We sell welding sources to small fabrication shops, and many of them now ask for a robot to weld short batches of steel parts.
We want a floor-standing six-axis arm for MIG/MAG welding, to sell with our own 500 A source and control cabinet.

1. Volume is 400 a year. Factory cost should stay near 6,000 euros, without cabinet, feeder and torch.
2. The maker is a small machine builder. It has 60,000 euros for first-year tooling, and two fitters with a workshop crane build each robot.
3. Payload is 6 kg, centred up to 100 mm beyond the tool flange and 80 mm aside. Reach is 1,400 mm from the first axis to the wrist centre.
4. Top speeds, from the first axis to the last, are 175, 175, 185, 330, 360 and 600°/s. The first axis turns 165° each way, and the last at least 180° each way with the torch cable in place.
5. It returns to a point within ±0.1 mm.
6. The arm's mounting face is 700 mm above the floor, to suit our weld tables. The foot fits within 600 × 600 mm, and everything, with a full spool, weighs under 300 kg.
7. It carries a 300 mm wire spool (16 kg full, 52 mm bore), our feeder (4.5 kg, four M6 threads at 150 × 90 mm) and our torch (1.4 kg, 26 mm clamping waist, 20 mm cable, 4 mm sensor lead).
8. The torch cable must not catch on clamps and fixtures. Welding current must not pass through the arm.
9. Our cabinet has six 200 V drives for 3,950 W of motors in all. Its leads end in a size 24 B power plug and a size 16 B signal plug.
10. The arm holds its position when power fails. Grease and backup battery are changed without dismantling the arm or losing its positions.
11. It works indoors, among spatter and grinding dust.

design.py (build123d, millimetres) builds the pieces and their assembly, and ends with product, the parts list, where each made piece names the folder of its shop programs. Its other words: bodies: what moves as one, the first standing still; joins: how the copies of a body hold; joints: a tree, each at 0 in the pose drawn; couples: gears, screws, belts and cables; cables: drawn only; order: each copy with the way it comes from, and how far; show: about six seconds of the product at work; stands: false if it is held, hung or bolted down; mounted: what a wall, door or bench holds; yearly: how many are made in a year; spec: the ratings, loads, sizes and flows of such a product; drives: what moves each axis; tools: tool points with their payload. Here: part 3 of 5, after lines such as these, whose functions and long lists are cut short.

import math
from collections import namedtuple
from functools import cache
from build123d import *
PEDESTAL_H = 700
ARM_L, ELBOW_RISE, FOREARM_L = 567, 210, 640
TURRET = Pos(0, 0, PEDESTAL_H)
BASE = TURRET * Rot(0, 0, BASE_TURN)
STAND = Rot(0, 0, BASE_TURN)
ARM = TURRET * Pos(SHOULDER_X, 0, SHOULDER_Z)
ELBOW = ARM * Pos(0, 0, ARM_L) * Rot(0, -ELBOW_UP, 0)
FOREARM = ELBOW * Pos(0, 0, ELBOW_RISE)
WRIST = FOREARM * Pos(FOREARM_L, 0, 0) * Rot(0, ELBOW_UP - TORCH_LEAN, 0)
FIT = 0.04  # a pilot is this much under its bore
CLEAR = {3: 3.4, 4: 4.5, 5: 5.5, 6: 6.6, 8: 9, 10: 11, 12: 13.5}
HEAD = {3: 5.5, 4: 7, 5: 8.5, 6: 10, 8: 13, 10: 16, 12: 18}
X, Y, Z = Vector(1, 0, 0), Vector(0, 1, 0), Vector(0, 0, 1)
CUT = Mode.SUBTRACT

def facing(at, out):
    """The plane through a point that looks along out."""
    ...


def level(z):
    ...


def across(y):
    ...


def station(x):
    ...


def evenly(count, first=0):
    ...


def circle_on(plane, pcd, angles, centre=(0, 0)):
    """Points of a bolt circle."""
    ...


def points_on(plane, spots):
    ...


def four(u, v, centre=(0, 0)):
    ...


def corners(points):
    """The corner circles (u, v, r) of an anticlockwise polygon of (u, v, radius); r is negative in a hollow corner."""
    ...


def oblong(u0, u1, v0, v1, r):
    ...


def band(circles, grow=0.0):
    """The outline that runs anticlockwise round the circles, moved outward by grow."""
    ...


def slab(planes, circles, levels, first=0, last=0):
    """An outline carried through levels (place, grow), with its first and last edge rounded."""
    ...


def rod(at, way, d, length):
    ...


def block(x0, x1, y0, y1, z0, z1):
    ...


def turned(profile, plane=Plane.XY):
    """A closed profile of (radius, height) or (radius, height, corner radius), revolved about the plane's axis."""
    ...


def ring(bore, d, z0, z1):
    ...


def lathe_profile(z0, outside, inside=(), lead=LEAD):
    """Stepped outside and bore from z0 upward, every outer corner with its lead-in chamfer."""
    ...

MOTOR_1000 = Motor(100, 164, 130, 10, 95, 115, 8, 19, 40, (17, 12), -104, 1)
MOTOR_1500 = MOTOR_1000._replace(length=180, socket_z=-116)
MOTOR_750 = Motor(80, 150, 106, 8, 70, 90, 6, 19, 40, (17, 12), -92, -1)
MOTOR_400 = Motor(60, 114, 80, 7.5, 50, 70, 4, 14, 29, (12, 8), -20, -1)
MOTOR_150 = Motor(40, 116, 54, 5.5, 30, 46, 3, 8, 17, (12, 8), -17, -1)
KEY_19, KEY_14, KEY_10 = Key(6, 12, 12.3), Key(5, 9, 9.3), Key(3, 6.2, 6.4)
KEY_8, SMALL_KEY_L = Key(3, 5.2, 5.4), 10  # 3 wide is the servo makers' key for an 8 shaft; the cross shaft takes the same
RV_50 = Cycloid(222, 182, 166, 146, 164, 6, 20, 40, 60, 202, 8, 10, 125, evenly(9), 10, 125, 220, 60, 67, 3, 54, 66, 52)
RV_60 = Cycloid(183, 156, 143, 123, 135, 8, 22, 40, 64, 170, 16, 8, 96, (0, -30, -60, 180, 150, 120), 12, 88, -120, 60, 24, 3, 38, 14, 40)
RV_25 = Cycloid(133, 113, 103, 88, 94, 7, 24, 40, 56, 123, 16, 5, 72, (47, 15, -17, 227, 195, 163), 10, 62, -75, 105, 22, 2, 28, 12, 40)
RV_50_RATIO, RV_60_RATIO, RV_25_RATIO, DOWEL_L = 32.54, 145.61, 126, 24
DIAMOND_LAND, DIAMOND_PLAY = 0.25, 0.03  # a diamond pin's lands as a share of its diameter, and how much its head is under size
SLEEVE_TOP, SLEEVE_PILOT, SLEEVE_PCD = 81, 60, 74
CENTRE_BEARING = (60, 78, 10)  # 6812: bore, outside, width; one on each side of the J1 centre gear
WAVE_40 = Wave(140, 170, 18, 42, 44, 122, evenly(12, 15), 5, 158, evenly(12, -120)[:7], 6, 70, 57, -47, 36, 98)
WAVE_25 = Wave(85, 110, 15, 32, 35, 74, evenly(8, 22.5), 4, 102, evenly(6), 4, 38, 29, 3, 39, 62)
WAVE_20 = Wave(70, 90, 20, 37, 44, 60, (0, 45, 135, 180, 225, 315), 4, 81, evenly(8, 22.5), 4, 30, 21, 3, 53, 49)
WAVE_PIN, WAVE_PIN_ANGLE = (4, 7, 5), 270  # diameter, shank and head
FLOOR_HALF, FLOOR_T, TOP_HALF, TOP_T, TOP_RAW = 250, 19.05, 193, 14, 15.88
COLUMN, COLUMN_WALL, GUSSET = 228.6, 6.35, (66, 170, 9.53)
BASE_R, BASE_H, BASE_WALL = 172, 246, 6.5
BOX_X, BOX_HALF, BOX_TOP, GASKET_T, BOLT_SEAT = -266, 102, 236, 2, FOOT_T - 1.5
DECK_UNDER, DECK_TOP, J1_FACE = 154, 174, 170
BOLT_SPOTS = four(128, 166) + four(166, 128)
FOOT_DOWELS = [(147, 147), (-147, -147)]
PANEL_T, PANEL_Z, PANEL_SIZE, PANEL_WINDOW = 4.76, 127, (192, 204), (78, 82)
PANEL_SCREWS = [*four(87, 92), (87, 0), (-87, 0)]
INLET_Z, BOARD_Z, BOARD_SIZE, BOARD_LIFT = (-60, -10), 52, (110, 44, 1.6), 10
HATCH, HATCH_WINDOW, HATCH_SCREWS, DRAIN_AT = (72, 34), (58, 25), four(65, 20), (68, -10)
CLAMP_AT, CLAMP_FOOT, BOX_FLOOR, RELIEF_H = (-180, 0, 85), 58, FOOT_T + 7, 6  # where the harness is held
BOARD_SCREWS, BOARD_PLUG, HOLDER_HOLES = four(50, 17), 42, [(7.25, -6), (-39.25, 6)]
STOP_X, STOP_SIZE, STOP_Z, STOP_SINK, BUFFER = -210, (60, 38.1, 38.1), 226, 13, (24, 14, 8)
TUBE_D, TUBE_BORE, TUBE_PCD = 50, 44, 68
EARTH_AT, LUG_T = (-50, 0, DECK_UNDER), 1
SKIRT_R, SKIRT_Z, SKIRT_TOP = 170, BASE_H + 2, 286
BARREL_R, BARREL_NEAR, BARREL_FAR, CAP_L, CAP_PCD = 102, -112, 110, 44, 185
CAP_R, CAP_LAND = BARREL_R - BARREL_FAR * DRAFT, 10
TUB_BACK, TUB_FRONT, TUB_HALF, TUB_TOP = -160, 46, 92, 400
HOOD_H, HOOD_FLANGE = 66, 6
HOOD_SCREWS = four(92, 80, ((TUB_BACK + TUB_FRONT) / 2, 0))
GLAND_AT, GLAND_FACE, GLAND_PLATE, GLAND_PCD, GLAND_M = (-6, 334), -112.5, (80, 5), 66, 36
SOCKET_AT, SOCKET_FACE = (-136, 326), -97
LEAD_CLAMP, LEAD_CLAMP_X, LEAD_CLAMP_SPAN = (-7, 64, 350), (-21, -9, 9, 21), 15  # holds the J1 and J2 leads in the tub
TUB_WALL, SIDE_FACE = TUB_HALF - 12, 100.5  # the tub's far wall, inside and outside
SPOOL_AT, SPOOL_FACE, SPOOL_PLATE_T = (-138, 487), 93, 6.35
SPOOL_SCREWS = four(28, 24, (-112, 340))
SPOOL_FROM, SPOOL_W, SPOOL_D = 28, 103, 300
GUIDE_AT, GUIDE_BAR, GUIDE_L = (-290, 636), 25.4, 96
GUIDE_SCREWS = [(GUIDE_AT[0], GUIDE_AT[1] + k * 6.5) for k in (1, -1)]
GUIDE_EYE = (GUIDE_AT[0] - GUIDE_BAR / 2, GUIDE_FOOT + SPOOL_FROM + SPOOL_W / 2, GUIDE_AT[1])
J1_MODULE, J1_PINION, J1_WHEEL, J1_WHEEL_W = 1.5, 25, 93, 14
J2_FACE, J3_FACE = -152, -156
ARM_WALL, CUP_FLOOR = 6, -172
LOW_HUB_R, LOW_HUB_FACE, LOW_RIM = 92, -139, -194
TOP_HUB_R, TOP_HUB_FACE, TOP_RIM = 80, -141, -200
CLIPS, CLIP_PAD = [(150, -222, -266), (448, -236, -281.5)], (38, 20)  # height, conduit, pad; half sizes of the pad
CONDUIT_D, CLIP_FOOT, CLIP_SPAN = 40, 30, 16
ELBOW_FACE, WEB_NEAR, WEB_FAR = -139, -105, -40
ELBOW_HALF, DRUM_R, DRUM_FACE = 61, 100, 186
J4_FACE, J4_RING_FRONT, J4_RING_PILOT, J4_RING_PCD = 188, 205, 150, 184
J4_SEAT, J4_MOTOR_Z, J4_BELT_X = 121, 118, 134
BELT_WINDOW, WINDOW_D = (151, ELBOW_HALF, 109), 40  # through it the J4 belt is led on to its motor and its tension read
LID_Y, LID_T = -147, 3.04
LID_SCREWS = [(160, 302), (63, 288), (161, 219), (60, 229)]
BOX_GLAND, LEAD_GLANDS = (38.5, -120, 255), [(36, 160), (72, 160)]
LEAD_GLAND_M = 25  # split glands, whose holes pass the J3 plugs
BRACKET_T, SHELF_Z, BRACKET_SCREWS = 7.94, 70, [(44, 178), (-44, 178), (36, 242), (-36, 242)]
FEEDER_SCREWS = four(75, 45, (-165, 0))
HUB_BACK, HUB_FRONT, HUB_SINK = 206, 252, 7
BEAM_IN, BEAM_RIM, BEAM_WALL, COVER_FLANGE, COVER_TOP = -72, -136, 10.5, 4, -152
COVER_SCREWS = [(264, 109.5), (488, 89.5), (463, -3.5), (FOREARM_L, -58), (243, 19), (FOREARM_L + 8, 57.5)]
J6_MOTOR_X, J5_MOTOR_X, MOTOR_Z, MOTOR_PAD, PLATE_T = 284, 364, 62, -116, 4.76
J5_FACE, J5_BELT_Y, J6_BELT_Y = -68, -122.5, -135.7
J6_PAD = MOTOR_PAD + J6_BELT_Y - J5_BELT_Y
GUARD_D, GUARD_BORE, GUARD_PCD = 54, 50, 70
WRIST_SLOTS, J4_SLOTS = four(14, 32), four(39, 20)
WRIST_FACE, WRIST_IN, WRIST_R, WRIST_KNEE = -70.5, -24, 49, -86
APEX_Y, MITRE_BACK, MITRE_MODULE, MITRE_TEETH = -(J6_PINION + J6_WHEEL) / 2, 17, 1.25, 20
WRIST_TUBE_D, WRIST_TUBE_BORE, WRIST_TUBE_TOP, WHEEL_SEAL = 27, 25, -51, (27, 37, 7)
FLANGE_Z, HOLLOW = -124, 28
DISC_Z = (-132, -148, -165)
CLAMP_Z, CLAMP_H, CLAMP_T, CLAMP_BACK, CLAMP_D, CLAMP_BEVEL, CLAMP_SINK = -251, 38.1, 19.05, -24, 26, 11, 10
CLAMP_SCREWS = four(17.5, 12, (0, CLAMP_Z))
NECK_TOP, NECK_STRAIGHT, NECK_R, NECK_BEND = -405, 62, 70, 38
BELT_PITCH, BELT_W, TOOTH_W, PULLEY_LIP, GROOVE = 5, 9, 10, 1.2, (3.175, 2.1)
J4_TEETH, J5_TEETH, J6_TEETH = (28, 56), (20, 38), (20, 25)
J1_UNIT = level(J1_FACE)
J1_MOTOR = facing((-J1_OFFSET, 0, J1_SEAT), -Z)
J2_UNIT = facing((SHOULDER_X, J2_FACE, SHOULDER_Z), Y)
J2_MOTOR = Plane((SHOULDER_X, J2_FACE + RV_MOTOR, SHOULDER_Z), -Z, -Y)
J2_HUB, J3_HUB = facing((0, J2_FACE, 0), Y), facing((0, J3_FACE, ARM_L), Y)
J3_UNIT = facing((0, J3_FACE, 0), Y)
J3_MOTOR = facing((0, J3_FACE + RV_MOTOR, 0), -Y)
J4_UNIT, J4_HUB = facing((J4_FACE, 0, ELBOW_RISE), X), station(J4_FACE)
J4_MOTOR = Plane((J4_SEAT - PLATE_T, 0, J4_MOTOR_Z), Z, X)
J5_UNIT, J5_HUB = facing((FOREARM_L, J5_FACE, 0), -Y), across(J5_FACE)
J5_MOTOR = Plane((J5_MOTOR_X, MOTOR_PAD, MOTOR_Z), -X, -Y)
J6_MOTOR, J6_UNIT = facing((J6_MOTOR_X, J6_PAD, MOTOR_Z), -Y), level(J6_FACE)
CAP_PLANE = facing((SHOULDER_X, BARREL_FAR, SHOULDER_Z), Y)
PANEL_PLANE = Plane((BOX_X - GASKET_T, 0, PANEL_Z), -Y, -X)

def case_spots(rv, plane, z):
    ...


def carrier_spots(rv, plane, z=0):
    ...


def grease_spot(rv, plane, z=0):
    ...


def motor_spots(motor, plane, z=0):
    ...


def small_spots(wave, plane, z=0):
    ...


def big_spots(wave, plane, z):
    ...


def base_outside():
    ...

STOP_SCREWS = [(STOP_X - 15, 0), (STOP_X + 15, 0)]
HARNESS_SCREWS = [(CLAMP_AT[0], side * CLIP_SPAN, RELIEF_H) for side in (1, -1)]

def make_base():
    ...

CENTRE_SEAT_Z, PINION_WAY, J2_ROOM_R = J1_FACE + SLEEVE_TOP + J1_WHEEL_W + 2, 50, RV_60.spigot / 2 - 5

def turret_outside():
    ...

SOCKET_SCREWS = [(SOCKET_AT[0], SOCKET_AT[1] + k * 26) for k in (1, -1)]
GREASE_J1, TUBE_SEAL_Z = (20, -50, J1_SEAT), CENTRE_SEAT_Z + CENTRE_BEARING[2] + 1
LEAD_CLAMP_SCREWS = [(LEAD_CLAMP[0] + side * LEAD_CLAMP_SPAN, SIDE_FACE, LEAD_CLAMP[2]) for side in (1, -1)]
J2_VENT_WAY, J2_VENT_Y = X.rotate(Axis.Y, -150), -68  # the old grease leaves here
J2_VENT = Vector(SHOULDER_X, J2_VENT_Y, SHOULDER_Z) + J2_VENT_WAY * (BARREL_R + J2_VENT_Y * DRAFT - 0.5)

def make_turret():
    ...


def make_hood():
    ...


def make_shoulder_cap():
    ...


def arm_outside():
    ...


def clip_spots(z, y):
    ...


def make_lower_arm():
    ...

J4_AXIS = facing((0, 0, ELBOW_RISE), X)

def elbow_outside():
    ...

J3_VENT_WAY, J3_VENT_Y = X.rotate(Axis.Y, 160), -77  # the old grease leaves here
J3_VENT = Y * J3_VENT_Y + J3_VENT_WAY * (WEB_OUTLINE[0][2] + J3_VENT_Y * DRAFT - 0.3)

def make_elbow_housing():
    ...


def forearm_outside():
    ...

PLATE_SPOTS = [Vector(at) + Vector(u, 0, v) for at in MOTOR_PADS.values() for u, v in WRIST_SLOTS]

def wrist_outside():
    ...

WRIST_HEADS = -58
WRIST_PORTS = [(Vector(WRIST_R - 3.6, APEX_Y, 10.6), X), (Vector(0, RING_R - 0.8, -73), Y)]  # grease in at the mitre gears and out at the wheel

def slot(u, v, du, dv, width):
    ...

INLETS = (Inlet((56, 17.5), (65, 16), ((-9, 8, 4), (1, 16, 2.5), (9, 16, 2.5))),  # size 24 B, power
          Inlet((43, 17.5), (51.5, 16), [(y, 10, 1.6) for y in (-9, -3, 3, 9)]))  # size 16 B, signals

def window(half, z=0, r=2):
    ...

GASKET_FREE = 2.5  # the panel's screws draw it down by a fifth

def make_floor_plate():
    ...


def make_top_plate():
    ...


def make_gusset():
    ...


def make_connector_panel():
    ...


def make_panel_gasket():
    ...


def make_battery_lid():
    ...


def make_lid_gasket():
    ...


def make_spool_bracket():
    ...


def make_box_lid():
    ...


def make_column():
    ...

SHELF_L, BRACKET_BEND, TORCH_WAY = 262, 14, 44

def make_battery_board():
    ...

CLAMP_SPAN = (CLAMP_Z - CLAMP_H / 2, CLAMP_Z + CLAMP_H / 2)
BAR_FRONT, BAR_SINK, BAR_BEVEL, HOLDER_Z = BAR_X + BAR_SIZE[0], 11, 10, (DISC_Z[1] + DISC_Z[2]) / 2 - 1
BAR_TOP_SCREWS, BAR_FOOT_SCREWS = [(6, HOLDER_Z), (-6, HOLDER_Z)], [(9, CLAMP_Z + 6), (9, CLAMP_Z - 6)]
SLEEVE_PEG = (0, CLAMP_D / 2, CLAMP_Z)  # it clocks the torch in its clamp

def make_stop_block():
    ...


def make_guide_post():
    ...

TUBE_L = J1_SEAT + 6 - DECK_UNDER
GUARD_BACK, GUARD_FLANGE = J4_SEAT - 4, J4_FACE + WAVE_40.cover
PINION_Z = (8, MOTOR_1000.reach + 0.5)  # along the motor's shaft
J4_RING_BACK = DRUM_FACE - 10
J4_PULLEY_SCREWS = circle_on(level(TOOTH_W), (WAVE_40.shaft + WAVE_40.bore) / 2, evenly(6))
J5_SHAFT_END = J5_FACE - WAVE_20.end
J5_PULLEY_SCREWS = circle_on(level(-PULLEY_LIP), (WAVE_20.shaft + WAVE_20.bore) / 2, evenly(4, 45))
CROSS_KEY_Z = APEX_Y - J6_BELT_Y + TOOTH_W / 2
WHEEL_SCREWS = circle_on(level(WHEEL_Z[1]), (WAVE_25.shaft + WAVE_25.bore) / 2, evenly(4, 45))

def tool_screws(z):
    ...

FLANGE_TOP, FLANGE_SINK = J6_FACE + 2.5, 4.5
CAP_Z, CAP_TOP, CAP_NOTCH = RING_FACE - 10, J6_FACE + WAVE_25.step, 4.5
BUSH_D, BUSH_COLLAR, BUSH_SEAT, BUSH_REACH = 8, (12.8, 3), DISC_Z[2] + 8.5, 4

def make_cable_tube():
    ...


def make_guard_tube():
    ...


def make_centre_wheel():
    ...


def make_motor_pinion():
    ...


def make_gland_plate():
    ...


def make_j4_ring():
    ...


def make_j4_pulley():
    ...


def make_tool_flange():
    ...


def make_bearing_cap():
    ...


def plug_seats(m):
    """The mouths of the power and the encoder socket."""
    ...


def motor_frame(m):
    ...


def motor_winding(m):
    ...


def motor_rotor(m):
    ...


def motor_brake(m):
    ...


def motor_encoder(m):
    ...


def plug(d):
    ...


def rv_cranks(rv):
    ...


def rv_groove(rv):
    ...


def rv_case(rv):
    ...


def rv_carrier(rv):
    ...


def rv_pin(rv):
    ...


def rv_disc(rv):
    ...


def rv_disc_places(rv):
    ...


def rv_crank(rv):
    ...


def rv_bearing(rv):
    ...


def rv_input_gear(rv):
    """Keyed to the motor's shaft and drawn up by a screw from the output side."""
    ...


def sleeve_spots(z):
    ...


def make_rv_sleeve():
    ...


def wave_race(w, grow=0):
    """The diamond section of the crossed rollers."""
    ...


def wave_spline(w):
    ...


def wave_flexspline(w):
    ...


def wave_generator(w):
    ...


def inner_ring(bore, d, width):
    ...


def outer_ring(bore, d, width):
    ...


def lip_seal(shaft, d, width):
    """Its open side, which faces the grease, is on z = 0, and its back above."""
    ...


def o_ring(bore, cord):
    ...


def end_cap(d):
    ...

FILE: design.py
J6_BELT = (J6_TEETH, FOREARM_L - J6_MOTOR_X, -MOTOR_Z)


# ---------------------------------------------------------------- bought: fasteners and fittings
def hexagon(flats, z0, z1):
    return Solid.extrude(Face(Wire.make_polygon([(*polar(flats / math.sqrt(3), a), z0) for a in evenly(6)])), Z * (z1 - z0))


@cache
def screw(standard, d, length):
    key = {3: 2.5, 4: 3, 5: 4, 6: 5, 8: 6, 10: 8, 12: 10}[d]
    shank = [(0, -length), (d / 2 - 0.1 * d, -length), (d / 2, 0.1 * d - length), (d / 2, 0)]
    with BuildPart() as part:
        if standard == "ISO4762":
            add(turned([*shank, (HEAD[d] / 2, 0), (HEAD[d] / 2, 0.9 * d), (HEAD[d] / 2 - 0.08 * d, d), (0, d)]))
            add(hexagon(key, 0.45 * d, d), mode=CUT)
        elif standard == "ISO7380":
            add(turned([*shank, (0.95 * d, 0), (0.95 * d, 0.1 * d), (0.75 * d, 0.36 * d), (0.42 * d, 0.55 * d), (0, 0.55 * d)]))
            add(hexagon(0.62 * d, 0.2 * d, d), mode=CUT)
        elif standard == "ISO4017":
            add(turned([*shank, (0, 0)]))
            add(hexagon(1.5 * d, 0, 7.5) & turned([(0, 0), (11, 0), (11, 6.2), (8.8, 7.5), (0, 7.5)]))
        else:
            add(turned([*shank, (0, 0)]))
            add(hexagon(d / 2, -0.4 * length, 0), mode=CUT)
    return part.part


def make_standoff():
    return ring(3, 4.2, 0, BOARD_LIFT)


def make_screw_bush():
    length = DISC_Z[0] + BUSH_REACH - BUSH_SEAT - 0.5
    return turned(lathe_profile(-BUSH_COLLAR[1], [(BUSH_COLLAR[0], 0), (BUSH_D, length)], [(4.2, length)], 0))


def make_small_key():
    return slab(station, slot(0, 0, 0, (SMALL_KEY_L - KEY_8.width) / 2, KEY_8.width), (-KEY_8.width, 0))


def make_earth_lug():
    with BuildPart() as lug:
        add(ring(5.3, 10, 0, LUG_T))
        add(block(-12, -4, -2, 2, 0, LUG_T))
        add(rod((-10, 0, 2.6), -X, 5, 8))
    return lug.part


def make_stop_buffer():
    return slab(level, window((BUFFER[0] / 2, BUFFER[1] / 2)), (0, BUFFER[2]), last=1.5)


@cache
def dowel(d, length):
    return turned(lathe_profile(0, [(d, length)], lead=0.1 * d))


@cache
def diamond_pin(d, shank, head):
    """A round shank on z = 0 and up, and under it the head: its two lands look along y, and it is relieved along x."""
    land = DIAMOND_LAND * d / 2
    with BuildPart() as pin:
        add(turned(lathe_profile(-head, [(d - DIAMOND_PLAY, 0), (d, shank)], lead=0.1 * d)))
        with BuildSketch():
            Circle(d)
            Polygon((0.4 * d, 0), (land, d / 2), (-land, d / 2), (-0.4 * d, 0), (-land, -d / 2), (land, -d / 2), align=None, mode=CUT)
        extrude(amount=-head, mode=CUT)
    return pin.part


def gland(thread, length, d, height, bore):
    with BuildPart() as part:
        add(turned(lathe_profile(-length, [(thread, 0), (d, 5), (d - 4, 8), (d, height - 4), (d - 3, height)], [(bore, height)])))
        add([block(d / 2 - 1, d, -0.06 * d, 0.06 * d, 10, height).rotate(Axis.Z, a) for a in evenly(8)], mode=CUT)
    return part.part


def make_wire_socket():
    """Its nose lines the post's hole, and ends in a bell mouth for the live wire."""
    nose = -GUIDE_BAR - 5
    with BuildPart() as socket:
        add(gland(16, 12, 22, 30, 4))
        add(turned([(2, -12), (2, nose + 8), (6, nose), (7, nose), (7, -12)]))
    return socket.part


def make_drain_nipple():
    with BuildPart() as nipple:
        add(turned(lathe_profile(-8, [(10, 0), (7, 18)])))
        add(hexagon(13, 0, 6))
        add(rod((0, 0, -8), Z, 5, 26), mode=CUT)
    return nipple.part


def make_drain_union():
    with BuildPart() as union:
        add(turned(lathe_profile(-20, [(7, -8), (10, 0), (12, 16)])) - rod((0, 0, -20), Z, 5, 32))
        add([hexagon(14, z, z + 5) - rod((0, 0, -1), Z, 5, 13) for z in (0, 9)])
    return union.part


def inlet_body(inlet):
    (u, v), (reach, _) = inlet.cutout, inlet.screws
    with BuildPart() as body:
        add(slab(level, window((reach + 5, 21.5), r=4), (0, 4)))
        add(slab(level, window((u + 3.5, 21), r=4), (4, 28)))
        add(slab(level, window((u - 1, v - 1)), (-16, 0)))
        add(slab(level, window((u - 1, 17)), (12, 28)), mode=CUT)
        add([rod(((2 * u - 14) * (k / (count - 1) - 0.5), y, 12), Z, d, 9) for y, count, d in inlet.rows for k in range(count)])
        add([rod((x, y, 0), Z, CLEAR[4], 4) for x, y in four(*inlet.screws)], mode=CUT)
    return body.part


def make_feeder_socket():
    with BuildPart() as socket:
        add(slab(level, oblong(-15, 15, -35, 35, 8), (0, 6), last=1))
        add(rod((0, 0, -10), Z, 19.5, 22))
        add([rod((0, y - SOCKET_AT[1], 0), Z, CLEAR[4], 6) for _, y in SOCKET_SCREWS], mode=CUT)
    return socket.part


def make_feeder_plug():
    return turned(lathe_profile(12, [(27, 24), (22, 36), (17, 44)]))


def saddle_clip(bore, foot):
    with BuildPart() as clip:
        add(rod((0, 0, -7), Z, bore + 8, 14))
        add(block(-22, 22, -foot, -14, -7, 7))
        add(rod((0, 0, -7), Z, bore, 14), mode=CUT)
        add([rod((x, -foot, 0), Y, 5, 12) for x in (CLIP_SPAN, -CLIP_SPAN)], mode=CUT)
    return clip.part


def ribbed_hose(points, d, bore, pitch):
    """A corrugated hose along a curve through the points."""
    path = Edge.make_spline([Vector(p) for p in points])
    count = 2 * round(path.length / pitch)
    planes = [Plane(path @ (k / count), x_dir=(path % (k / count)).cross(X + Y), z_dir=path % (k / count)) for k in range(count + 1)]
    outer = [Wire.make_circle(d / 2 - 2 * (k % 2), plane) for k, plane in enumerate(planes)]
    inner = [Wire.make_circle(bore / 2, plane) for plane in [*planes[:-4:8], planes[-1]]]
    walls = [Face.make_surface_from_curves(a.edge(), b.edge()) for rings in (outer, inner) for a, b in zip(rings, rings[1:])]
    return Solid(Shell([*walls, Face(outer[0], [inner[0]]), Face(outer[-1], [inner[-1]])])).fix()


CONDUIT_RUN = [(2, -234, -151), (12, -216, -70), (8, -216, 10), (0, -219, 100), (0, CLIPS[0][1], CLIPS[0][0]), (0, -227, 200), (0, -237, 320), (0, -237.5, 400), (0, CLIPS[1][1], CLIPS[1][0]),
               (0, -232, 500), (-12, -227, 563), (-62, -223, 613)]
OUTER_CABLE_D, TIES = 12, [(0.18, X), (0.93, -Y)]  # where along the conduit the outer feeder cable is tied to it, and on which side
TIE_SPAN = (CONDUIT_D + OUTER_CABLE_D) / 2
HOSE_RUN = [(243, 0, -7), (258, 0, -10), (305, 0, -26), (369, 0, -38), (417, 0, -41), (468, 0, -34), (505, 0, -19), (532, 0, -2)]
LEAD_R, LEAD_ANGLES = 20, (70, 90, 110, 130, 150)  # the wrist leads lie round the torch cable
# The harness in section: diameter, radius and angle of each lead
LANES = {"J1 power": (8, 16.4, 160), "J1 encoder": (5, 16.4, 100), "J2 power": (8, 16.4, -60), "J2 encoder": (5, 16.4, -20), "feeder": (7, 16.4, 200), "J3 power": (7, 0, 0),
         "J3 encoder": (5, 8.5, -40), "J4 power": (6, 8.5, 5), "J4 encoder": (4, 8.5, 50), "J5 power": (5, 8.5, 95), "J5 encoder": (4, 8.5, 140), "J6 power": (5, 8.5, 185),
         "J6 encoder": (4, 8.5, 230), "sensor": (4, 8.5, 275)}

TUB_LEADS = dict(zip(("J1 power", "J1 encoder", "J2 power", "J2 encoder"), LEAD_CLAMP_X))


def make_harness_grommet():
    with BuildPart() as grommet:
        add(turned(lathe_profile(-10, [(52, -7), (TUBE_BORE + 0.6, 7)], lead=0)))
        add([rod((*polar(r, angle), -10), Z, d + 0.2, 17) for d, r, angle in LANES.values()], mode=CUT)
    return grommet.part


def make_cable_tie():
    bundle = [(0, 0, CONDUIT_D / 2 - 0.4), (TIE_SPAN, 0, OUTER_CABLE_D / 2)]
    with BuildPart() as tie:
        extrude(Face(band(bundle, 1.3), [band(bundle)]), 2.4, dir=Z, both=True)
        add(block(TIE_SPAN + OUTER_CABLE_D / 2, TIE_SPAN + OUTER_CABLE_D / 2 + 5, -3, 3, -4, 4))
    return tie.part


def make_lead_clamp():
    wall = TUB_WALL - LEAD_CLAMP[1]
    with BuildPart() as clamp:
        add(slab(level, oblong(-29, 29, -8, wall, 2), (-7, 7)))
        add([rod((x, 0, -7), Z, LANES[name][0], 14) for name, x in TUB_LEADS.items()], mode=CUT)
        add([rod((side * LEAD_CLAMP_SPAN, wall, 0), -Y, 5, 11) for side in (1, -1)], mode=CUT)
    return clamp.part


def make_tube_bush():
    r = TUBE_BORE / 2
    return turned([(r - 1.1, -8), (r + 0.03, -8), (r + 0.03, 0), (TUBE_D / 2, 0), (TUBE_D / 2, 4, 1), (r - 1.1, 4, 3)])


def make_cable_bush():
    r, seat = WRIST_TUBE_BORE / 2 - 0.25, WRIST_TUBE_D / 2 - 0.25
    return turned([(seat, -3), (seat + 2.5, -3), (seat + 2.5, 3, 1), (r, 3, 2.4), (r, 0), (seat, 0)])


def make_hub_grommet():
    with BuildPart() as grommet:
        add(rod((0, 0, HUB_FRONT), -Z, 56.6, 10))
        add(rod((0, HOSE_RUN[0][2] - 1, HUB_FRONT), -Z, 35.6, 10), mode=CUT)
        add([rod(p, -Z, 5.6, 10) for p in circle_on(level(HUB_FRONT), 2 * LEAD_R, LEAD_ANGLES)], mode=CUT)
    return grommet.part


def make_bracket_grommet():
    """It closes the feeder bracket's hole round the torch cable."""
    return ring(20.2, TORCH_WAY + 0.6, -BRACKET_T, 0)


def make_notch_pad():
    """Behind the feeder bracket's notch it fills the corner of the elbow's rear opening."""
    return slab(station, oblong(-53, -31, 81.5, 106, 5), (0, 6))


# ---------------------------------------------------------------- bought: spool, feeder and torch
def make_spool_spindle():
    with BuildPart() as spindle:
        add(turned(lathe_profile(0, [(60, SPOOL_FROM - 4), (110, SPOOL_FROM), (51.5, SPOOL_FROM + SPOOL_W), (48, SPOOL_FROM + SPOOL_W + 16)], [(12, 27), (36, SPOOL_FROM + SPOOL_W + 16)])))
    return spindle.part


def make_spool_nut():
    with BuildPart() as nut:
        add(turned(lathe_profile(0, [(84, 4), (66, 14)], [(48, 14)])))
        add([block(30, 40, -3, 3, 4, 14).rotate(Axis.Z, a) for a in evenly(6)])
    return nut.part


def make_wire_spool():
    r = SPOOL_D / 2
    return turned([(26, 0), (45, 0), (48, 6), (r - 32, 6), (r - 28, 0), (r, 0, 2), (r, 4), (r - 3, 4), (r - 3, SPOOL_W - 4), (r, SPOOL_W - 4), (r, SPOOL_W, 2), (r - 28, SPOOL_W),
                   (r - 32, SPOOL_W - 6), (48, SPOOL_W - 6), (45, SPOOL_W), (26, SPOOL_W)])


FEEDER_BACK, FEEDER_PORTS = -304, {"wire": (0, 205, 18), "gas": (-26, 190, 12), "current": (40, 165, 24)}  # y, z, diameter


def make_wire_feeder():
    with BuildPart() as feeder:
        add(slab(across, corners([(FEEDER_BACK, 128, 14), (-76, 112, 14), (-76, 236, 16), (-150, 286, 40), (-250, 308, 20), (FEEDER_BACK, 300, 14)]), (-80, 80), first=10, last=10))
        add(slab(across, corners([(-100, 150, 8), (-40, 150, 8), (-20, 186, 8), (-20, 240, 10), (-44, 272, 10), (-130, 272, 8)]), (-52, 52), first=6, last=6))
        add(slab(level, oblong(-255, -75, -58, 58, 10), (SHELF_Z, 135)))
        add(rod((-272, -62, 112), Y, 58, 124))
        add([rod((FEEDER_BACK, y, z), -X, d, 14) for y, z, d in FEEDER_PORTS.values()])
        add(slab(across, corners([(-270, 150, 8), (-160, 142, 8), (-104, 196, 8), (-150, 250, 20), (-270, 272, 8)]), (-84, -76)), mode=CUT)
        add(rod((-20, 0, ELBOW_RISE), -X, 24, 14), mode=CUT)
        add([rod((x, y, SHELF_Z), Z, 6, 14) for x, y in FEEDER_SCREWS], mode=CUT)
    return feeder.part


def make_feeder_outlet():
    return turned(lathe_profile(-32, [(24, -20), (52, -13), (38, -9)]))


BEND_END = Vector(NECK_R - polar(NECK_R, NECK_BEND)[0], 0, NECK_TOP - NECK_STRAIGHT - polar(NECK_R, NECK_BEND)[1])
NOZZLE_WAY = Vector(polar(1, NECK_BEND)[1], 0, -polar(1, NECK_BEND)[0])
NOZZLE = Plane(BEND_END + NOZZLE_WAY * 29, Y, NOZZLE_WAY)
WIRE_WAY, TORCH_TOP, STRAP_Y, STRAP_ENDS = 6, -198, -21, (-283, -384)
SHANK_D, SHANK_Z = 22, (-272, -230)


def torch_section(z0, steps):
    return turned(lathe_profile(z0, steps, [(WIRE_WAY, steps[-1][1])]))


def strap_boss(z):
    return rod((0, STRAP_Y, z), Y, 13, 12)


def make_torch_body():
    return torch_section(-293, [(38, SHANK_Z[0]), (SHANK_D, SHANK_Z[1]), (34, -212), (18, TORCH_TOP)]) + strap_boss(STRAP_ENDS[0])


def make_torch_sleeve():
    """It keeps the welding current from the clamp."""
    with BuildPart() as sleeve:
        add(turned(lathe_profile(SHANK_Z[0], [(41, CLAMP_SPAN[0] - 0.05), (CLAMP_D, CLAMP_SPAN[1] + 0.05), (39, SHANK_Z[1])], [(SHANK_D, SHANK_Z[1])], 0)))
        add(turned(lathe_profile(-1, [(5 - FIT, 5)]), facing(SLEEVE_PEG, Y)))
    return sleeve.part


def make_shock_sensor():
    return torch_section(-343, [(40, -336), (37, -333), (40, -329), (39, -299), (36, -293)]) - [block(18, 25, -25, 25, -328, -300).rotate(Axis.Z, a) for a in evenly(8)]


def make_sensor_boot():
    return turned([(3, -366), (12, -366), (12, -361), (16.5, -358, 2), (16.5, -353, 2), (12.5, -350), (17.5, -346, 1.5), (17.5, -343), (3, -343)])


def make_neck_holder():
    return torch_section(NECK_TOP, [(27, -398), (24, -395), (31, -372), (26, -366)]) + strap_boss(STRAP_ENDS[1])


def make_current_strap():
    outline = corners([(0, STRAP_ENDS[1] - 11, 5), (10, STRAP_ENDS[1] - 1, 5), (-14, -358, 4), (-14, -342, 4), (10, STRAP_ENDS[0] + 3, 5), (-4, STRAP_ENDS[0] + 9, 5), (-28, -339, 12), (-28, -364, 12)])
    return slab(across, outline, (STRAP_Y - 6, STRAP_Y), first=2) + [rod((0, STRAP_Y - 5, z), -Y, 8, 4) for z in STRAP_ENDS]


def make_swan_neck():
    top, knee = Vector(0, 0, NECK_TOP), Vector(0, 0, NECK_TOP - NECK_STRAIGHT)
    path = Wire([Edge.make_line(top, knee), Edge.make_tangent_arc(knee, -Z, BEND_END), Edge.make_line(BEND_END, NOZZLE.origin)])
    with BuildPart() as swan:
        sweep(Face(Wire.make_circle(10.5, level(NECK_TOP)), [Wire.make_circle(WIRE_WAY / 2, level(NECK_TOP))]), path)
    return swan.part


def make_tip_holder():
    with BuildPart() as holder:
        add(torch_section(0, [(19.5, 19), (15, 40), (11, 58)]))
        add([rod((0, 0, 48), way, 3, 6) for way in (X, -X, Y, -Y)], mode=CUT)  # the shielding gas leaves here
    return holder.part


def make_contact_tip():
    return turned([(0.7, 58), (4, 58), (4, 80), (2.5, 89), (0.6, 89), (0.6, 100), (0, 100), (0, 88), (0.7, 88)])


def make_gas_nozzle():
    return turned([(7.5, 19), (10.5, 19), (10.5, 42), (10, 43), (10.5, 44), (10.5, 84), (9.6, 91), (8.2, 91), (8.8, 84), (8.8, 40), (7.5, 40)])


# ---------------------------------------------------------------- places
def on(frame, plane=Plane.XY, z=0, turn=0):
    return frame * plane.location * Pos(0, 0, z) * Rot(0, 0, turn)


def over(frame, spots, out, z=0):
    return [on(frame, facing(p, out), z) for p in spots]


J1_DRIVE, J2_DRIVE, J3_DRIVE, J4_DRIVE = on(TURRET, J1_MOTOR), on(TURRET, J2_MOTOR), on(ELBOW, J3_MOTOR), on(ELBOW, J4_MOTOR)
J5_DRIVE, J6_DRIVE = on(FOREARM, J5_MOTOR), on(FOREARM, J6_MOTOR)
J1_CARRIER, J2_CARRIER, J3_CARRIER = on(BASE, J1_UNIT), on(ARM, J2_HUB), on(ARM, J3_HUB)
J1_CASE, J2_CASE, J3_CASE = on(TURRET, J1_UNIT), on(TURRET, J2_UNIT), on(ELBOW, J3_UNIT)
J4_WAVE, J5_WAVE, J5_OUTPUT, J6_WAVE = on(ELBOW, J4_UNIT), on(FOREARM, J5_UNIT), on(WRIST, J5_HUB), on(WRIST, J6_UNIT)
J4_AXLE = on(ELBOW, J4_AXIS)
J4_BELT_PLANE = on(ELBOW, facing((J4_BELT_X, 0, J4_MOTOR_Z), X))
J4_WHEEL = on(ELBOW, facing((J4_BELT_X + TOOTH_W, 0, ELBOW_RISE), -X))
J5_WHEEL = on(FOREARM, facing((FOREARM_L, J5_BELT_Y - TOOTH_W, 0), Y))
J4_SMALL = J4_DRIVE * Pos(0, 0, J4_BELT_X - J4_MOTOR.origin.X)
J5_SMALL, J6_SMALL = J5_DRIVE * Pos(0, 0, MOTOR_PAD - J5_BELT_Y), J6_DRIVE * Pos(0, 0, J6_PAD - J6_BELT_Y)
CROSS = on(WRIST, facing((0, APEX_Y, 0), -Y), turn=180 / MITRE_TEETH)
UPRIGHT = on(WRIST, Plane((0, APEX_Y, 0), Y, -Z))
J6_LARGE = CROSS * Pos(0, 0, CROSS_KEY_Z + TOOTH_W / 2) * Rot(180, 0, 0)
SMALL_BEARINGS = [CROSS * Pos(0, 0, MITRE_BACK), UPRIGHT * Pos(0, 0, MITRE_BACK), CROSS * Pos(0, 0, APEX_Y - J5_SHAFT_END)]
BACK_PANEL = on(BASE, PANEL_PLANE)
BATTERY_SEAT = BACK_PANEL * Pos(0, BOARD_Z, PANEL_T + GASKET_T)
BOARD_FACE = BATTERY_SEAT * Pos(0, 0, LID_T) * Rot(0, 180, 0)
INLET_SEATS = [BACK_PANEL * Pos(0, z, PANEL_T) for z in INLET_Z]
DRAIN, DRAIN_UNION = on(BASE, facing(grease_spot(RV_50, level(DECK_UNDER))[0], -Z)), BACK_PANEL * Pos(*DRAIN_AT, PANEL_T)
HARNESS_CLAMP = on(BASE, Plane(CLAMP_AT, Y, X))
TUBE_ENDS = [on(BASE, level(DECK_UNDER + TUBE_L)), on(BASE, facing((0, 0, DECK_UNDER - 6), -Z))]
GLAND_SEAT = on(TURRET, facing((GLAND_AT[0], GLAND_FACE, GLAND_AT[1]), -Y))
GLANDS, GLAND_H = [GLAND_SEAT * Pos(0, 0, GLAND_PLATE[1]), on(ELBOW, facing(BOX_GLAND, -X))], 16
LEAD_SEATS = over(ELBOW, points_on(across(ELBOW_HALF), LEAD_GLANDS), Y)
SOCKET = on(TURRET, facing((SOCKET_AT[0], SOCKET_FACE, SOCKET_AT[1]), -Y))
SPINDLE = on(TURRET, facing((SPOOL_AT[0], SPOOL_FACE + SPOOL_PLATE_T, SPOOL_AT[1]), Y))
STOP, EARTH = BASE * Pos(STOP_X, 0, STOP_Z), on(BASE, facing(EARTH_AT, -Z))
GUIDE = on(TURRET, facing(GUIDE_EYE, -X))
GUSSETS = [STAND * Rot(0, 0, a) * Plane((COLUMN / 2, way * GUSSET[2] / 2, z), X, -Y * way).location for z, way in ((FLOOR_T, 1), (PEDESTAL_H - TOP_T, -1)) for a in evenly(4)]
DRIVES = {"J1": (MOTOR_1000, J1_DRIVE), "J2": (MOTOR_1500, J2_DRIVE), "J3": (MOTOR_750, J3_DRIVE), "J4": (MOTOR_400, J4_DRIVE), "J5": (MOTOR_150, J5_DRIVE), "J6": (MOTOR_150, J6_DRIVE)}


# The zero marks, a pair across each joint. They line up with the turret ahead, the lower arm upright, the forearm level, the wrist hanging and the torch's neck forward.
# Each is bent to its seat as it is stuck on, and is drawn flat
Mark = namedtuple("Mark", "host body frame skin axis angle height")
PITCH_AXIS = facing((0, 0, 0), Y)
MARKS = [
    Mark("Base", "base", BASE, base_outside, Plane.XY, -24, BASE_H - 5),
    Mark("Turret", "turret", TURRET, turret_outside, Plane.XY, -24, SKIRT_Z + 5),
    Mark("J2 reducer case", "turret", J2_CASE, lambda: rv_case(RV_60), Plane.XY, 0, RV_60.back + 5),
    Mark("Lower arm", "lower arm", ARM, arm_outside, PITCH_AXIS, 0, LOW_HUB_FACE - 5),
    Mark("Lower arm", "lower arm", ARM, arm_outside, facing((0, 0, ARM_L), Y), 20, TOP_HUB_FACE - 5),
    Mark("Elbow housing", "elbow", ELBOW, elbow_outside, PITCH_AXIS, 20, ELBOW_FACE + 5),
    Mark("J4 ring", "elbow", J4_AXLE, make_j4_ring, Plane.XY, 207, J4_RING_FRONT - 5),
    Mark("Forearm", "forearm", FOREARM, forearm_outside, Plane.YZ, 207, HUB_BACK + 5),
    Mark("Forearm", "forearm", FOREARM, forearm_outside, facing((FOREARM_L, 0, 0), Y), 0, BEAM_IN - 8),
    Mark("Wrist housing", "wrist", WRIST, wrist_outside, PITCH_AXIS, 0, WRIST_FACE + 5),
    Mark("Bearing cap", "wrist", WRIST, make_bearing_cap, Plane.XY, -20, CAP_Z + 5),
    Mark("Tool flange", "flange", WRIST, make_tool_flange, Plane.XY, -20, FLANGE_Z + 5),
]


def mark_way(m):
    return m.axis.x_dir.rotate(Axis((0, 0, 0), m.axis.z_dir), m.angle)


def mark_place(m):
    """On the outermost skin of its host, with its tick along the joint's axis."""
    centre, out = m.axis.offset(m.height).origin, mark_way(m)
    at, normal = max(m.skin().find_intersection_points(Axis(centre, out)), key=lambda hit: hit[0].dot(out))
    return on(m.frame, Plane(at, m.axis.z_dir.cross(normal).normalized(), normal))


def tie_place(share, side):
    path = Edge.make_spline([Vector(p) for p in CONDUIT_RUN])
    heading = path % share
    return on(ARM, Plane(path @ share, side - heading * side.dot(heading), heading))


def plug_places(axis):
    motor, place = DRIVES[axis]
    return [on(place, seat) for seat in plug_seats(motor)]


def motor_bolts(axis):
    motor, place = DRIVES[axis]
    return over(place, motor_spots(motor, Plane.XY, -motor.flange), -Z)


def shaft_screw(place, z, r):
    return over(place, [(r, 0, z)], X)


# Screws: standard, thread, length, the body that carries them, and their places.
# Socket screws are class 12.9 and go in with threadlocker, which also seals those that break into a grease room.
# Motor flanges, carrier faces, the cable tube's pilot, the J6 reducer and the tool flange are set in flange sealant; neither film is drawn
Screws = namedtuple("Screws", "standard d length body places")
SOCKET_CAP, BUTTON, HEX_BOLT, SET_SCREW, PIPE_PLUG = "ISO4762", "ISO7380", "ISO4017", "ISO4026", "DIN 906"
WASHER, END_WASHER, TOOL_WASHER = (13, 24, 0, 2.5), (6.6, 22, 0, 2), (4.3, 9, 0, 0.8)
TOOL_WASHERS = over(WRIST, tool_screws(BUSH_SEAT - BUSH_COLLAR[1]), -Z)
SCREWS = {
    "Mounting bolt": Screws(HEX_BOLT, 12, 60, "base", over(BASE, points_on(level(BOLT_SEAT + WASHER[3]), BOLT_SPOTS), Z)),  # their ends stand out under the top plate
    "J1 carrier screw": Screws(SOCKET_CAP, 10, 30, "base", over(BASE, carrier_spots(RV_50, level(DECK_UNDER)), -Z)),
    "Tube screw": Screws(SOCKET_CAP, 5, 14, "base", over(BASE, circle_on(level(DECK_UNDER - 6), TUBE_PCD, evenly(4, 45)), -Z)),
    "Earth screw": Screws(SOCKET_CAP, 5, 10, "base", [EARTH * Pos(0, 0, LUG_T)]),
    "Stop screw": Screws(SOCKET_CAP, 12, 45, "base", over(BASE, points_on(level(STOP_Z + STOP_SIZE[2] - STOP_SINK), STOP_SCREWS), Z)),
    "Harness clamp screw": Screws(SOCKET_CAP, 5, 30, "base", over(BASE, HARNESS_SCREWS, -Z)),
    "Panel screw": Screws(SOCKET_CAP, 5, 14, "base", over(BACK_PANEL, points_on(level(PANEL_T), PANEL_SCREWS), Z)),
    "Inlet screw": Screws(SOCKET_CAP, 4, 8, "base", [p for inlet, seat in zip(INLETS, INLET_SEATS) for p in over(seat, points_on(level(4), four(*inlet.screws)), Z)]),
    "Battery lid screw": Screws(SOCKET_CAP, 4, 10, "base", over(BATTERY_SEAT, points_on(level(LID_T), HATCH_SCREWS), Z)),
    "Board screw": Screws(SOCKET_CAP, 3, 8, "base", over(BOARD_FACE, points_on(level(BOARD_LIFT + BOARD_SIZE[2]), BOARD_SCREWS), Z)),
    "J1 case screw": Screws(SOCKET_CAP, 10, 35, "turret", over(TURRET, case_spots(RV_50, J1_UNIT, RV_50.back), -Z)),
    "Centre wheel screw": Screws(SOCKET_CAP, 5, 16, "j1 wheel", over(J1_CASE, sleeve_spots(SLEEVE_TOP + J1_WHEEL_W - 5.5), Z)),
    "Pinion screw": Screws(SOCKET_CAP, 6, 16, "j1 rotor", [J1_DRIVE * Pos(0, 0, PINION_Z[1] + END_WASHER[3])]),
    "J1 motor screw": Screws(SOCKET_CAP, 8, 25, "turret", motor_bolts("J1")),
    "J1 grease plug": Screws(PIPE_PLUG, 10, 8, "turret", over(TURRET, [GREASE_J1], Z)),
    "J2 outlet plug": Screws(PIPE_PLUG, 10, 8, "turret", over(TURRET, [J2_VENT], J2_VENT_WAY)),
    "Lead clamp screw": Screws(SOCKET_CAP, 5, 30, "turret", over(TURRET, LEAD_CLAMP_SCREWS, Y)),
    "Hood screw": Screws(SOCKET_CAP, 5, 12, "turret", over(TURRET, points_on(level(TUB_TOP + HOOD_FLANGE - 0.5), HOOD_SCREWS), Z)),
    "Gland plate screw": Screws(SOCKET_CAP, 5, 12, "turret", over(GLAND_SEAT, circle_on(level(GLAND_PLATE[1]), GLAND_PCD, evenly(4, 45)), Z)),
    "Socket screw": Screws(SOCKET_CAP, 4, 12, "turret", over(TURRET, points_on(across(SOCKET_FACE - 6), SOCKET_SCREWS), -Y)),
    "Spool bracket screw": Screws(SOCKET_CAP, 8, 16, "turret", over(TURRET, points_on(across(SPOOL_FACE + SPOOL_PLATE_T), SPOOL_SCREWS), Y)),
    "Guide screw": Screws(SOCKET_CAP, 6, 16, "turret", over(TURRET, points_on(across(SPOOL_FACE), GUIDE_SCREWS), -Y)),
    "Spindle screw": Screws(SOCKET_CAP, 12, 30, "turret", over(SPINDLE, [(0, 0, -SPOOL_PLATE_T)], -Z)),
    "J2 case screw": Screws(SOCKET_CAP, 8, 30, "turret", over(TURRET, case_spots(RV_60, J2_UNIT, RV_60.back), -Y)),
    "J2 motor screw": Screws(SOCKET_CAP, 8, 25, "turret", motor_bolts("J2")),
    "J2 input screw": Screws(SOCKET_CAP, 6, 25, "j2 rotor", over(J2_CASE, [(0, 0, RV_60.top - 2)], -Z)),
    "Cap screw": Screws(SOCKET_CAP, 5, 20, "turret", over(TURRET, circle_on(CAP_PLANE.offset(CAP_LAND), CAP_PCD, evenly(4)), Y)),
    "J2 carrier screw": Screws(SOCKET_CAP, 12, 35, "lower arm", over(ARM, carrier_spots(RV_60, J2_HUB, CUP_FLOOR - J2_FACE), -Y)),
    "J3 carrier screw": Screws(SOCKET_CAP, 10, 30, "lower arm", over(ARM, carrier_spots(RV_25, J3_HUB, CUP_FLOOR - J3_FACE), -Y)),
    "Arm grease plug": Screws(PIPE_PLUG, 10, 8, "lower arm", over(ARM, grease_spot(RV_60, J2_HUB, CUP_FLOOR - J2_FACE) + grease_spot(RV_25, J3_HUB, CUP_FLOOR - J3_FACE), -Y)),
    "Clip screw": Screws(BUTTON, 5, 25, "lower arm", over(ARM, [p for z, _, face in CLIPS for p in clip_spots(z, face)], -Y)),
    "J3 case screw": Screws(SOCKET_CAP, RV_25.screw, 30, "elbow", over(ELBOW, case_spots(RV_25, J3_UNIT, RV_25.back), -Y)),
    "J3 motor screw": Screws(SOCKET_CAP, 6, 20, "elbow", motor_bolts("J3")),
    "J3 input screw": Screws(SOCKET_CAP, 6, 35, "j3 rotor", over(J3_CASE, [(0, 0, RV_25.top - 2)], -Z)),
    "J3 outlet plug": Screws(PIPE_PLUG, 10, 8, "elbow", over(ELBOW, [J3_VENT], J3_VENT_WAY)),
    "J4 ring screw": Screws(SOCKET_CAP, 5, 20, "elbow", over(J4_AXLE, circle_on(level(J4_RING_FRONT - 8), J4_RING_PCD, evenly(8, 22.5)), Z)),
    "J4 spline screw": Screws(SOCKET_CAP, 5, 20, "elbow", over(J4_AXLE, small_spots(WAVE_40, level(J4_RING_BACK)), -Z)),
    "J4 motor screw": Screws(SOCKET_CAP, 4, 12, "elbow", motor_bolts("J4")),
    "J4 plate screw": Screws(SOCKET_CAP, 4, 12, "elbow", over(J4_DRIVE, [(v, u, 0) for u, v in J4_SLOTS], -Z)),
    "J4 set screw": Screws(SET_SCREW, 4, 6, "j4 rotor", shaft_screw(J4_SMALL, -5.5, KEY_14.top + 6)),
    "J4 pulley screw": Screws(SOCKET_CAP, 3, 16, "j4 input", over(J4_WHEEL, J4_PULLEY_SCREWS, Z)),
    "Lid screw": Screws(BUTTON, 4, 10, "elbow", over(ELBOW, points_on(across(LID_Y - LID_T), LID_SCREWS), -Y)),
    "Bracket screw": Screws(SOCKET_CAP, 6, 16, "elbow", over(ELBOW, points_on(station(-BRACKET_T), BRACKET_SCREWS), -X)),
    "Feeder screw": Screws(SOCKET_CAP, 6, 20, "elbow", over(ELBOW, points_on(level(SHELF_Z - BRACKET_T), FEEDER_SCREWS), -Z)),
    "Guard screw": Screws(SOCKET_CAP, 4, 10, "forearm", over(J4_AXLE, circle_on(level(GUARD_FLANGE + 4), GUARD_PCD, evenly(4, 45)), Z)),
    "Hub screw": Screws(SOCKET_CAP, 6, 25, "forearm", over(FOREARM, big_spots(WAVE_40, station(HUB_FRONT - HUB_SINK), 0), X)),
    "J5 unit screw": Screws(SOCKET_CAP, 4, 25, "forearm", over(FOREARM, big_spots(WAVE_20, J5_UNIT, WAVE_20.face), -Y)),
    "J5 motor screw": Screws(SOCKET_CAP, 3, 10, "forearm", motor_bolts("J5")),
    "J6 motor screw": Screws(SOCKET_CAP, 3, 10, "forearm", motor_bolts("J6")),
    "Wrist plate screw": Screws(BUTTON, 4, 12, "forearm", over(FOREARM, PLATE_SPOTS, -Y, PLATE_T)),
    "Cover screw": Screws(BUTTON, 3, 10, "forearm", over(FOREARM, points_on(across(BEAM_RIM - COVER_FLANGE + 0.5), COVER_SCREWS), -Y)),
    "J5 set screw": Screws(SET_SCREW, 3, 6, "j5 rotor", shaft_screw(J5_SMALL, 5, KEY_8.top + 6)),
    "J5 pulley screw": Screws(SOCKET_CAP, 3, 16, "j5 input", over(J5_WHEEL, J5_PULLEY_SCREWS, -Z, -3.5)),
    "J6 set screw": Screws(SET_SCREW, 3, 6, "j6 rotor", shaft_screw(J6_SMALL, 5, KEY_8.top + 6)),
    "Cross set screw": Screws(SET_SCREW, 3, 10, "j6 cross shaft", shaft_screw(J6_LARGE, 5, KEY_8.top + 10)),
    "Cross end screw": Screws(SOCKET_CAP, 3, 8, "j6 cross shaft", over(CROSS, [(0, 0, 8)], -Z)),
    "Pinion end screw": Screws(SOCKET_CAP, 3, 8, "j6 pinion", over(UPRIGHT, [(0, 0, 8)], -Z)),
    "Wrist screw": Screws(SOCKET_CAP, 4, 20, "wrist", over(WRIST, small_spots(WAVE_20, across(WRIST_HEADS)), Y)),
    "Wrist grease plug": Screws(PIPE_PLUG, 8, 8, "wrist", [on(WRIST, facing(at, out)) for at, out in WRIST_PORTS]),
    "Bearing cap screw": Screws(SOCKET_CAP, 4, 40, "wrist", over(WRIST, big_spots(WAVE_25, level(CAP_Z), CAP_NOTCH), -Z)),
    "Tool wheel screw": Screws(SOCKET_CAP, 3, 12, "j6 input", over(WRIST, WHEEL_SCREWS, Z)),
    "Flange screw": Screws(SOCKET_CAP, 4, 16, "flange", over(WRIST, small_spots(WAVE_25, level(FLANGE_Z), FLANGE_SINK), -Z)),
    "Tool screw": Screws(SOCKET_CAP, 4, 45, "flange", [place * Pos(0, 0, TOOL_WASHER[3]) for place in TOOL_WASHERS]),
    "Bar top screw": Screws(SOCKET_CAP, 5, 20, "flange", over(WRIST, points_on(station(BAR_FRONT - BAR_SINK), BAR_TOP_SCREWS), X)),
    "Bar foot screw": Screws(SOCKET_CAP, 5, 20, "flange", over(WRIST, points_on(station(BAR_FRONT - BAR_SINK), BAR_FOOT_SCREWS), X)),
    "Clamp screw": Screws(SOCKET_CAP, 5, 20, "flange", over(WRIST, points_on(across(CLAMP_SINK - 0.5 - CLAMP_T), CLAMP_SCREWS), -Y)),
}


def screws(name):
    return [place * screw(*SCREWS[name][:3]) for place in SCREWS[name].places]


def spigot_seal(rv, case):
    return case * Pos(0, 0, rv_groove(rv)) * o_ring(rv.spigot - 4, 2)


# A pilot centres each reducer's output and its pin only clocks it, so the pin is pressed in with its relief toward the axis.
def carrier_pin(rv, carrier):
    return carrier * Rot(0, 0, rv.dowel) * Pos(rv.spare / 2, 0) * diamond_pin(*rv_pin(rv))


def spline_pin(wave, spline):
    return spline * Rot(0, 0, WAVE_PIN_ANGLE) * Pos(wave.small_pcd / 2, 0) * diamond_pin(*WAVE_PIN)


def rv_bearing_places(rv):
    return [Pos(0, 0, rv.nose + 1), Pos(0, 0, rv.top - 0.5) * Rot(180, 0, 0)]


if __name__ == "__main__":
    assembly = Compound(children=[
        STAND * make_floor_plate(),  # Floor plate-1
        STAND * Pos(0, 0, FLOOR_T) * make_column(),  # Column-1
        STAND * Pos(0, 0, PEDESTAL_H - TOP_T) * make_top_plate(),  # Top plate-1
        *[BASE * Pos(x, y, -TOP_T) * dowel(10, DOWEL_L) for x, y in FOOT_DOWELS],  # Foot dowel
        *[place * make_gusset() for place in GUSSETS],  # Gusset
        BASE * make_base(),  # Base-1
        *[place * ring(*WASHER) for place in over(BASE, points_on(level(BOLT_SEAT), BOLT_SPOTS), Z)],  # Mounting washer
        BASE * Pos(0, 0, DECK_UNDER) * make_cable_tube(),  # Cable tube-1

        *[place * make_tube_bush() for place in TUBE_ENDS],  # Tube bush
        HARNESS_CLAMP * saddle_clip(TUBE_BORE, CLAMP_FOOT),  # Harness clamp-1
        HARNESS_CLAMP * Rot(0, 0, -90) * make_harness_grommet(),  # Harness grommet-1
        DRAIN * make_drain_nipple(),  # Drain nipple-1
        DRAIN_UNION * make_drain_union(),  # Drain union-1
        STOP * make_stop_block(),  # Stop block-1
        *[on(STOP, facing((16, side * STOP_SIZE[1] / 2, STOP_SIZE[2] - 7.5), Y * side)) * make_stop_buffer() for side in (1, -1)],  # Stop buffer
        BACK_PANEL * Pos(0, 0, -(GASKET_T + GASKET_FREE) / 2) * make_panel_gasket(),  # Panel gasket-1
        BACK_PANEL * make_connector_panel(),  # Connector panel-1
        INLET_SEATS[0] * inlet_body(INLETS[0]),  # Inlet-1
        INLET_SEATS[1] * inlet_body(INLETS[1]),  # Signal inlet-1
        BATTERY_SEAT * Pos(0, 0, -(GASKET_T + GASKET_FREE) / 2) * make_lid_gasket(),  # Lid gasket-1
        BATTERY_SEAT * make_battery_lid(),  # Battery lid-1
        *[BOARD_FACE * Pos(u, v) * make_standoff() for u, v in BOARD_SCREWS],  # Standoff
        BOARD_FACE * Pos(0, 0, BOARD_LIFT) * make_battery_board(),  # Battery board-1
        EARTH * make_earth_lug(),  # Earth lug-1
        J1_CASE * rv_case(RV_50),  # J1 reducer case-1
        J1_CARRIER * rv_carrier(RV_50),  # J1 reducer carrier-1
        *[J1_CARRIER * place * rv_disc(RV_50) for place in rv_disc_places(RV_50)],  # J1 cycloid disc
        *[J1_CARRIER * Pos(u, v) * rv_crank(RV_50) for u, v in rv_cranks(RV_50)],  # J1 crankshaft
        *[J1_CASE * place * rv_bearing(RV_50) for place in rv_bearing_places(RV_50)],  # J1 main bearing
        spigot_seal(RV_50, J1_CASE),  # J1 O-ring-1
        carrier_pin(RV_50, J1_CARRIER),  # J1 dowel-1
        J1_CASE * make_rv_sleeve(),  # J1 centre gear-1
        J1_CARRIER * ring(*CENTRE_BEARING[:2], RV_50.top - CENTRE_BEARING[2], RV_50.top),  # J1 gear bearing-1
        J1_CASE * Pos(0, 0, SLEEVE_TOP) * make_centre_wheel(),  # Centre wheel-1
        TURRET * Pos(0, 0, CENTRE_SEAT_Z) * inner_ring(*CENTRE_BEARING),  # Centre bearing inner-1
        TURRET * Pos(0, 0, CENTRE_SEAT_Z) * outer_ring(*CENTRE_BEARING),  # Centre bearing outer-1
        TURRET * make_turret(),  # Turret-1
        TURRET * Pos(0, 0, TUBE_SEAL_Z) * lip_seal(TUBE_D, 65, 8),  # Tube seal-1
        TURRET * Pos(LEAD_CLAMP) * make_lead_clamp(),  # Lead clamp-1
        J1_DRIVE * motor_frame(MOTOR_1000),  # J1 motor frame-1
        J1_DRIVE * motor_winding(MOTOR_1000),  # J1 stator-1
        J1_DRIVE * motor_rotor(MOTOR_1000),  # J1 rotor-1
        J1_DRIVE * motor_brake(MOTOR_1000),  # J1 brake-1
        J1_DRIVE * motor_encoder(MOTOR_1000),  # J1 encoder-1
        plug_places("J1")[0] * plug(MOTOR_1000.plugs[0]),  # J1 power plug-1
        plug_places("J1")[1] * plug(MOTOR_1000.plugs[1]),  # J1 encoder plug-1
        J1_DRIVE * make_motor_pinion(),  # Motor pinion-1
        J1_DRIVE * Pos(0, 0, PINION_Z[1]) * ring(*END_WASHER),  # End washer-1
        TURRET * Pos(0, 0, TUB_TOP) * make_hood(),  # Hood-1
        GLAND_SEAT * make_gland_plate(),  # Gland plate-1
        *[place * gland(GLAND_M, GLAND_PLATE[1], 48, GLAND_H, 30) for place in GLANDS],  # Conduit gland
        SOCKET * make_feeder_socket(),  # Feeder socket-1
        SOCKET * make_feeder_plug(),  # Feeder plug-1
        on(TURRET, across(SPOOL_FACE + SPOOL_PLATE_T)) * make_spool_bracket(),  # Spool bracket-1
        TURRET * make_guide_post(),  # Guide post-1
        GUIDE * make_wire_socket(),  # Wire socket-1
        SPINDLE * make_spool_spindle(),  # Spool spindle-1
        SPINDLE * Pos(0, 0, SPOOL_FROM) * make_wire_spool(),  # Wire spool-1
        SPINDLE * Pos(0, 0, SPOOL_FROM + SPOOL_W) * make_spool_nut(),  # Spool nut-1
        J2_CASE * rv_case(RV_60),  # J2 reducer case-1
        J2_CARRIER * rv_carrier(RV_60),  # J2 reducer carrier-1
        *[J2_CARRIER * place * rv_disc(RV_60) for place in rv_disc_places(RV_60)],  # J2 cycloid disc
        *[J2_CARRIER * Pos(u, v) * rv_crank(RV_60) for u, v in rv_cranks(RV_60)],  # J2 crankshaft
        *[J2_CASE * place * rv_bearing(RV_60) for place in rv_bearing_places(RV_60)],  # J2 main bearing
        spigot_seal(RV_60, J2_CASE),  # J2 O-ring-1
        carrier_pin(RV_60, J2_CARRIER),  # J2 dowel-1
        J2_CASE * Rot(0, 0, 90) * rv_input_gear(RV_60),  # J2 input gear-1
        J2_DRIVE * motor_frame(MOTOR_1500),  # J2 motor frame-1
        J2_DRIVE * motor_winding(MOTOR_1500),  # J2 stator-1
        J2_DRIVE * motor_rotor(MOTOR_1500),  # J2 rotor-1
        J2_DRIVE * motor_brake(MOTOR_1500),  # J2 brake-1
        J2_DRIVE * motor_encoder(MOTOR_1500),  # J2 encoder-1
        plug_places("J2")[0] * plug(MOTOR_1500.plugs[0]),  # J2 power plug-1
        plug_places("J2")[1] * plug(MOTOR_1500.plugs[1]),  # J2 encoder plug-1
        on(TURRET, CAP_PLANE) * make_shoulder_cap(),  # Shoulder cap-1
        ARM * make_lower_arm(),  # Lower arm-1
        *[ARM * Pos(0, y, z) * saddle_clip(CONDUIT_D - 0.8, CLIP_FOOT) for z, y, _ in CLIPS],  # Conduit clip
        ARM * ribbed_hose(CONDUIT_RUN, CONDUIT_D, 33, 7),  # Arm conduit-1
        *[tie_place(*tie) * make_cable_tie() for tie in TIES],  # Cable tie
        J3_CASE * rv_case(RV_25),  # J3 reducer case-1
        J3_CARRIER * rv_carrier(RV_25),  # J3 reducer carrier-1
        *[J3_CARRIER * place * rv_disc(RV_25) for place in rv_disc_places(RV_25)],  # J3 cycloid disc
        *[J3_CARRIER * Pos(u, v) * rv_crank(RV_25) for u, v in rv_cranks(RV_25)],  # J3 crankshaft
        *[J3_CASE * place * rv_bearing(RV_25) for place in rv_bearing_places(RV_25)],  # J3 main bearing
        spigot_seal(RV_25, J3_CASE),  # J3 O-ring-1
        carrier_pin(RV_25, J3_CARRIER),  # J3 dowel-1
        J3_CASE * rv_input_gear(RV_25),  # J3 input gear-1
        J3_DRIVE * motor_frame(MOTOR_750),  # J3 motor frame-1
        J3_DRIVE * motor_winding(MOTOR_750),  # J3 stator-1
        J3_DRIVE * motor_rotor(MOTOR_750),  # J3 rotor-1
        J3_DRIVE * motor_brake(MOTOR_750),  # J3 brake-1
        J3_DRIVE * motor_encoder(MOTOR_750),  # J3 encoder-1
        plug_places("J3")[0] * plug(MOTOR_750.plugs[0]),  # J3 power plug-1
        plug_places("J3")[1] * plug(MOTOR_750.plugs[1]),  # J3 encoder plug-1
        ELBOW * make_elbow_housing(),  # Elbow housing-1
        on(ELBOW, across(LID_Y)) * make_box_lid(),  # Box lid-1
        *[place * gland(LEAD_GLAND_M, 8, 31, 25, LANES["J3 power"][0]) for place in LEAD_SEATS],  # Lead gland
        on(ELBOW, facing(BELT_WINDOW, Y)) * end_cap(WINDOW_D),  # Window cap-1
        J4_AXLE * make_j4_ring(),  # J4 ring-1
        J4_WAVE * wave_spline(WAVE_40),  # J4 circular spline-1
        J4_WAVE * wave_flexspline(WAVE_40),  # J4 flexspline-1
        J4_WAVE * wave_generator(WAVE_40),  # J4 wave generator-1
        J4_WAVE * wave_race(WAVE_40),  # J4 crossed rollers-1
        J4_AXLE * make_guard_tube(),  # Guard tube-1
        J4_WHEEL * make_j4_pulley(),  # J4 pulley-1
        J4_DRIVE * motor_frame(MOTOR_400),  # J4 motor frame-1
        J4_DRIVE * motor_winding(MOTOR_400),  # J4 stator-1
        J4_DRIVE * motor_rotor(MOTOR_400),  # J4 rotor-1
        J4_DRIVE * motor_brake(MOTOR_400),  # J4 brake-1
        J4_DRIVE * motor_encoder(MOTOR_400),  # J4 encoder-1
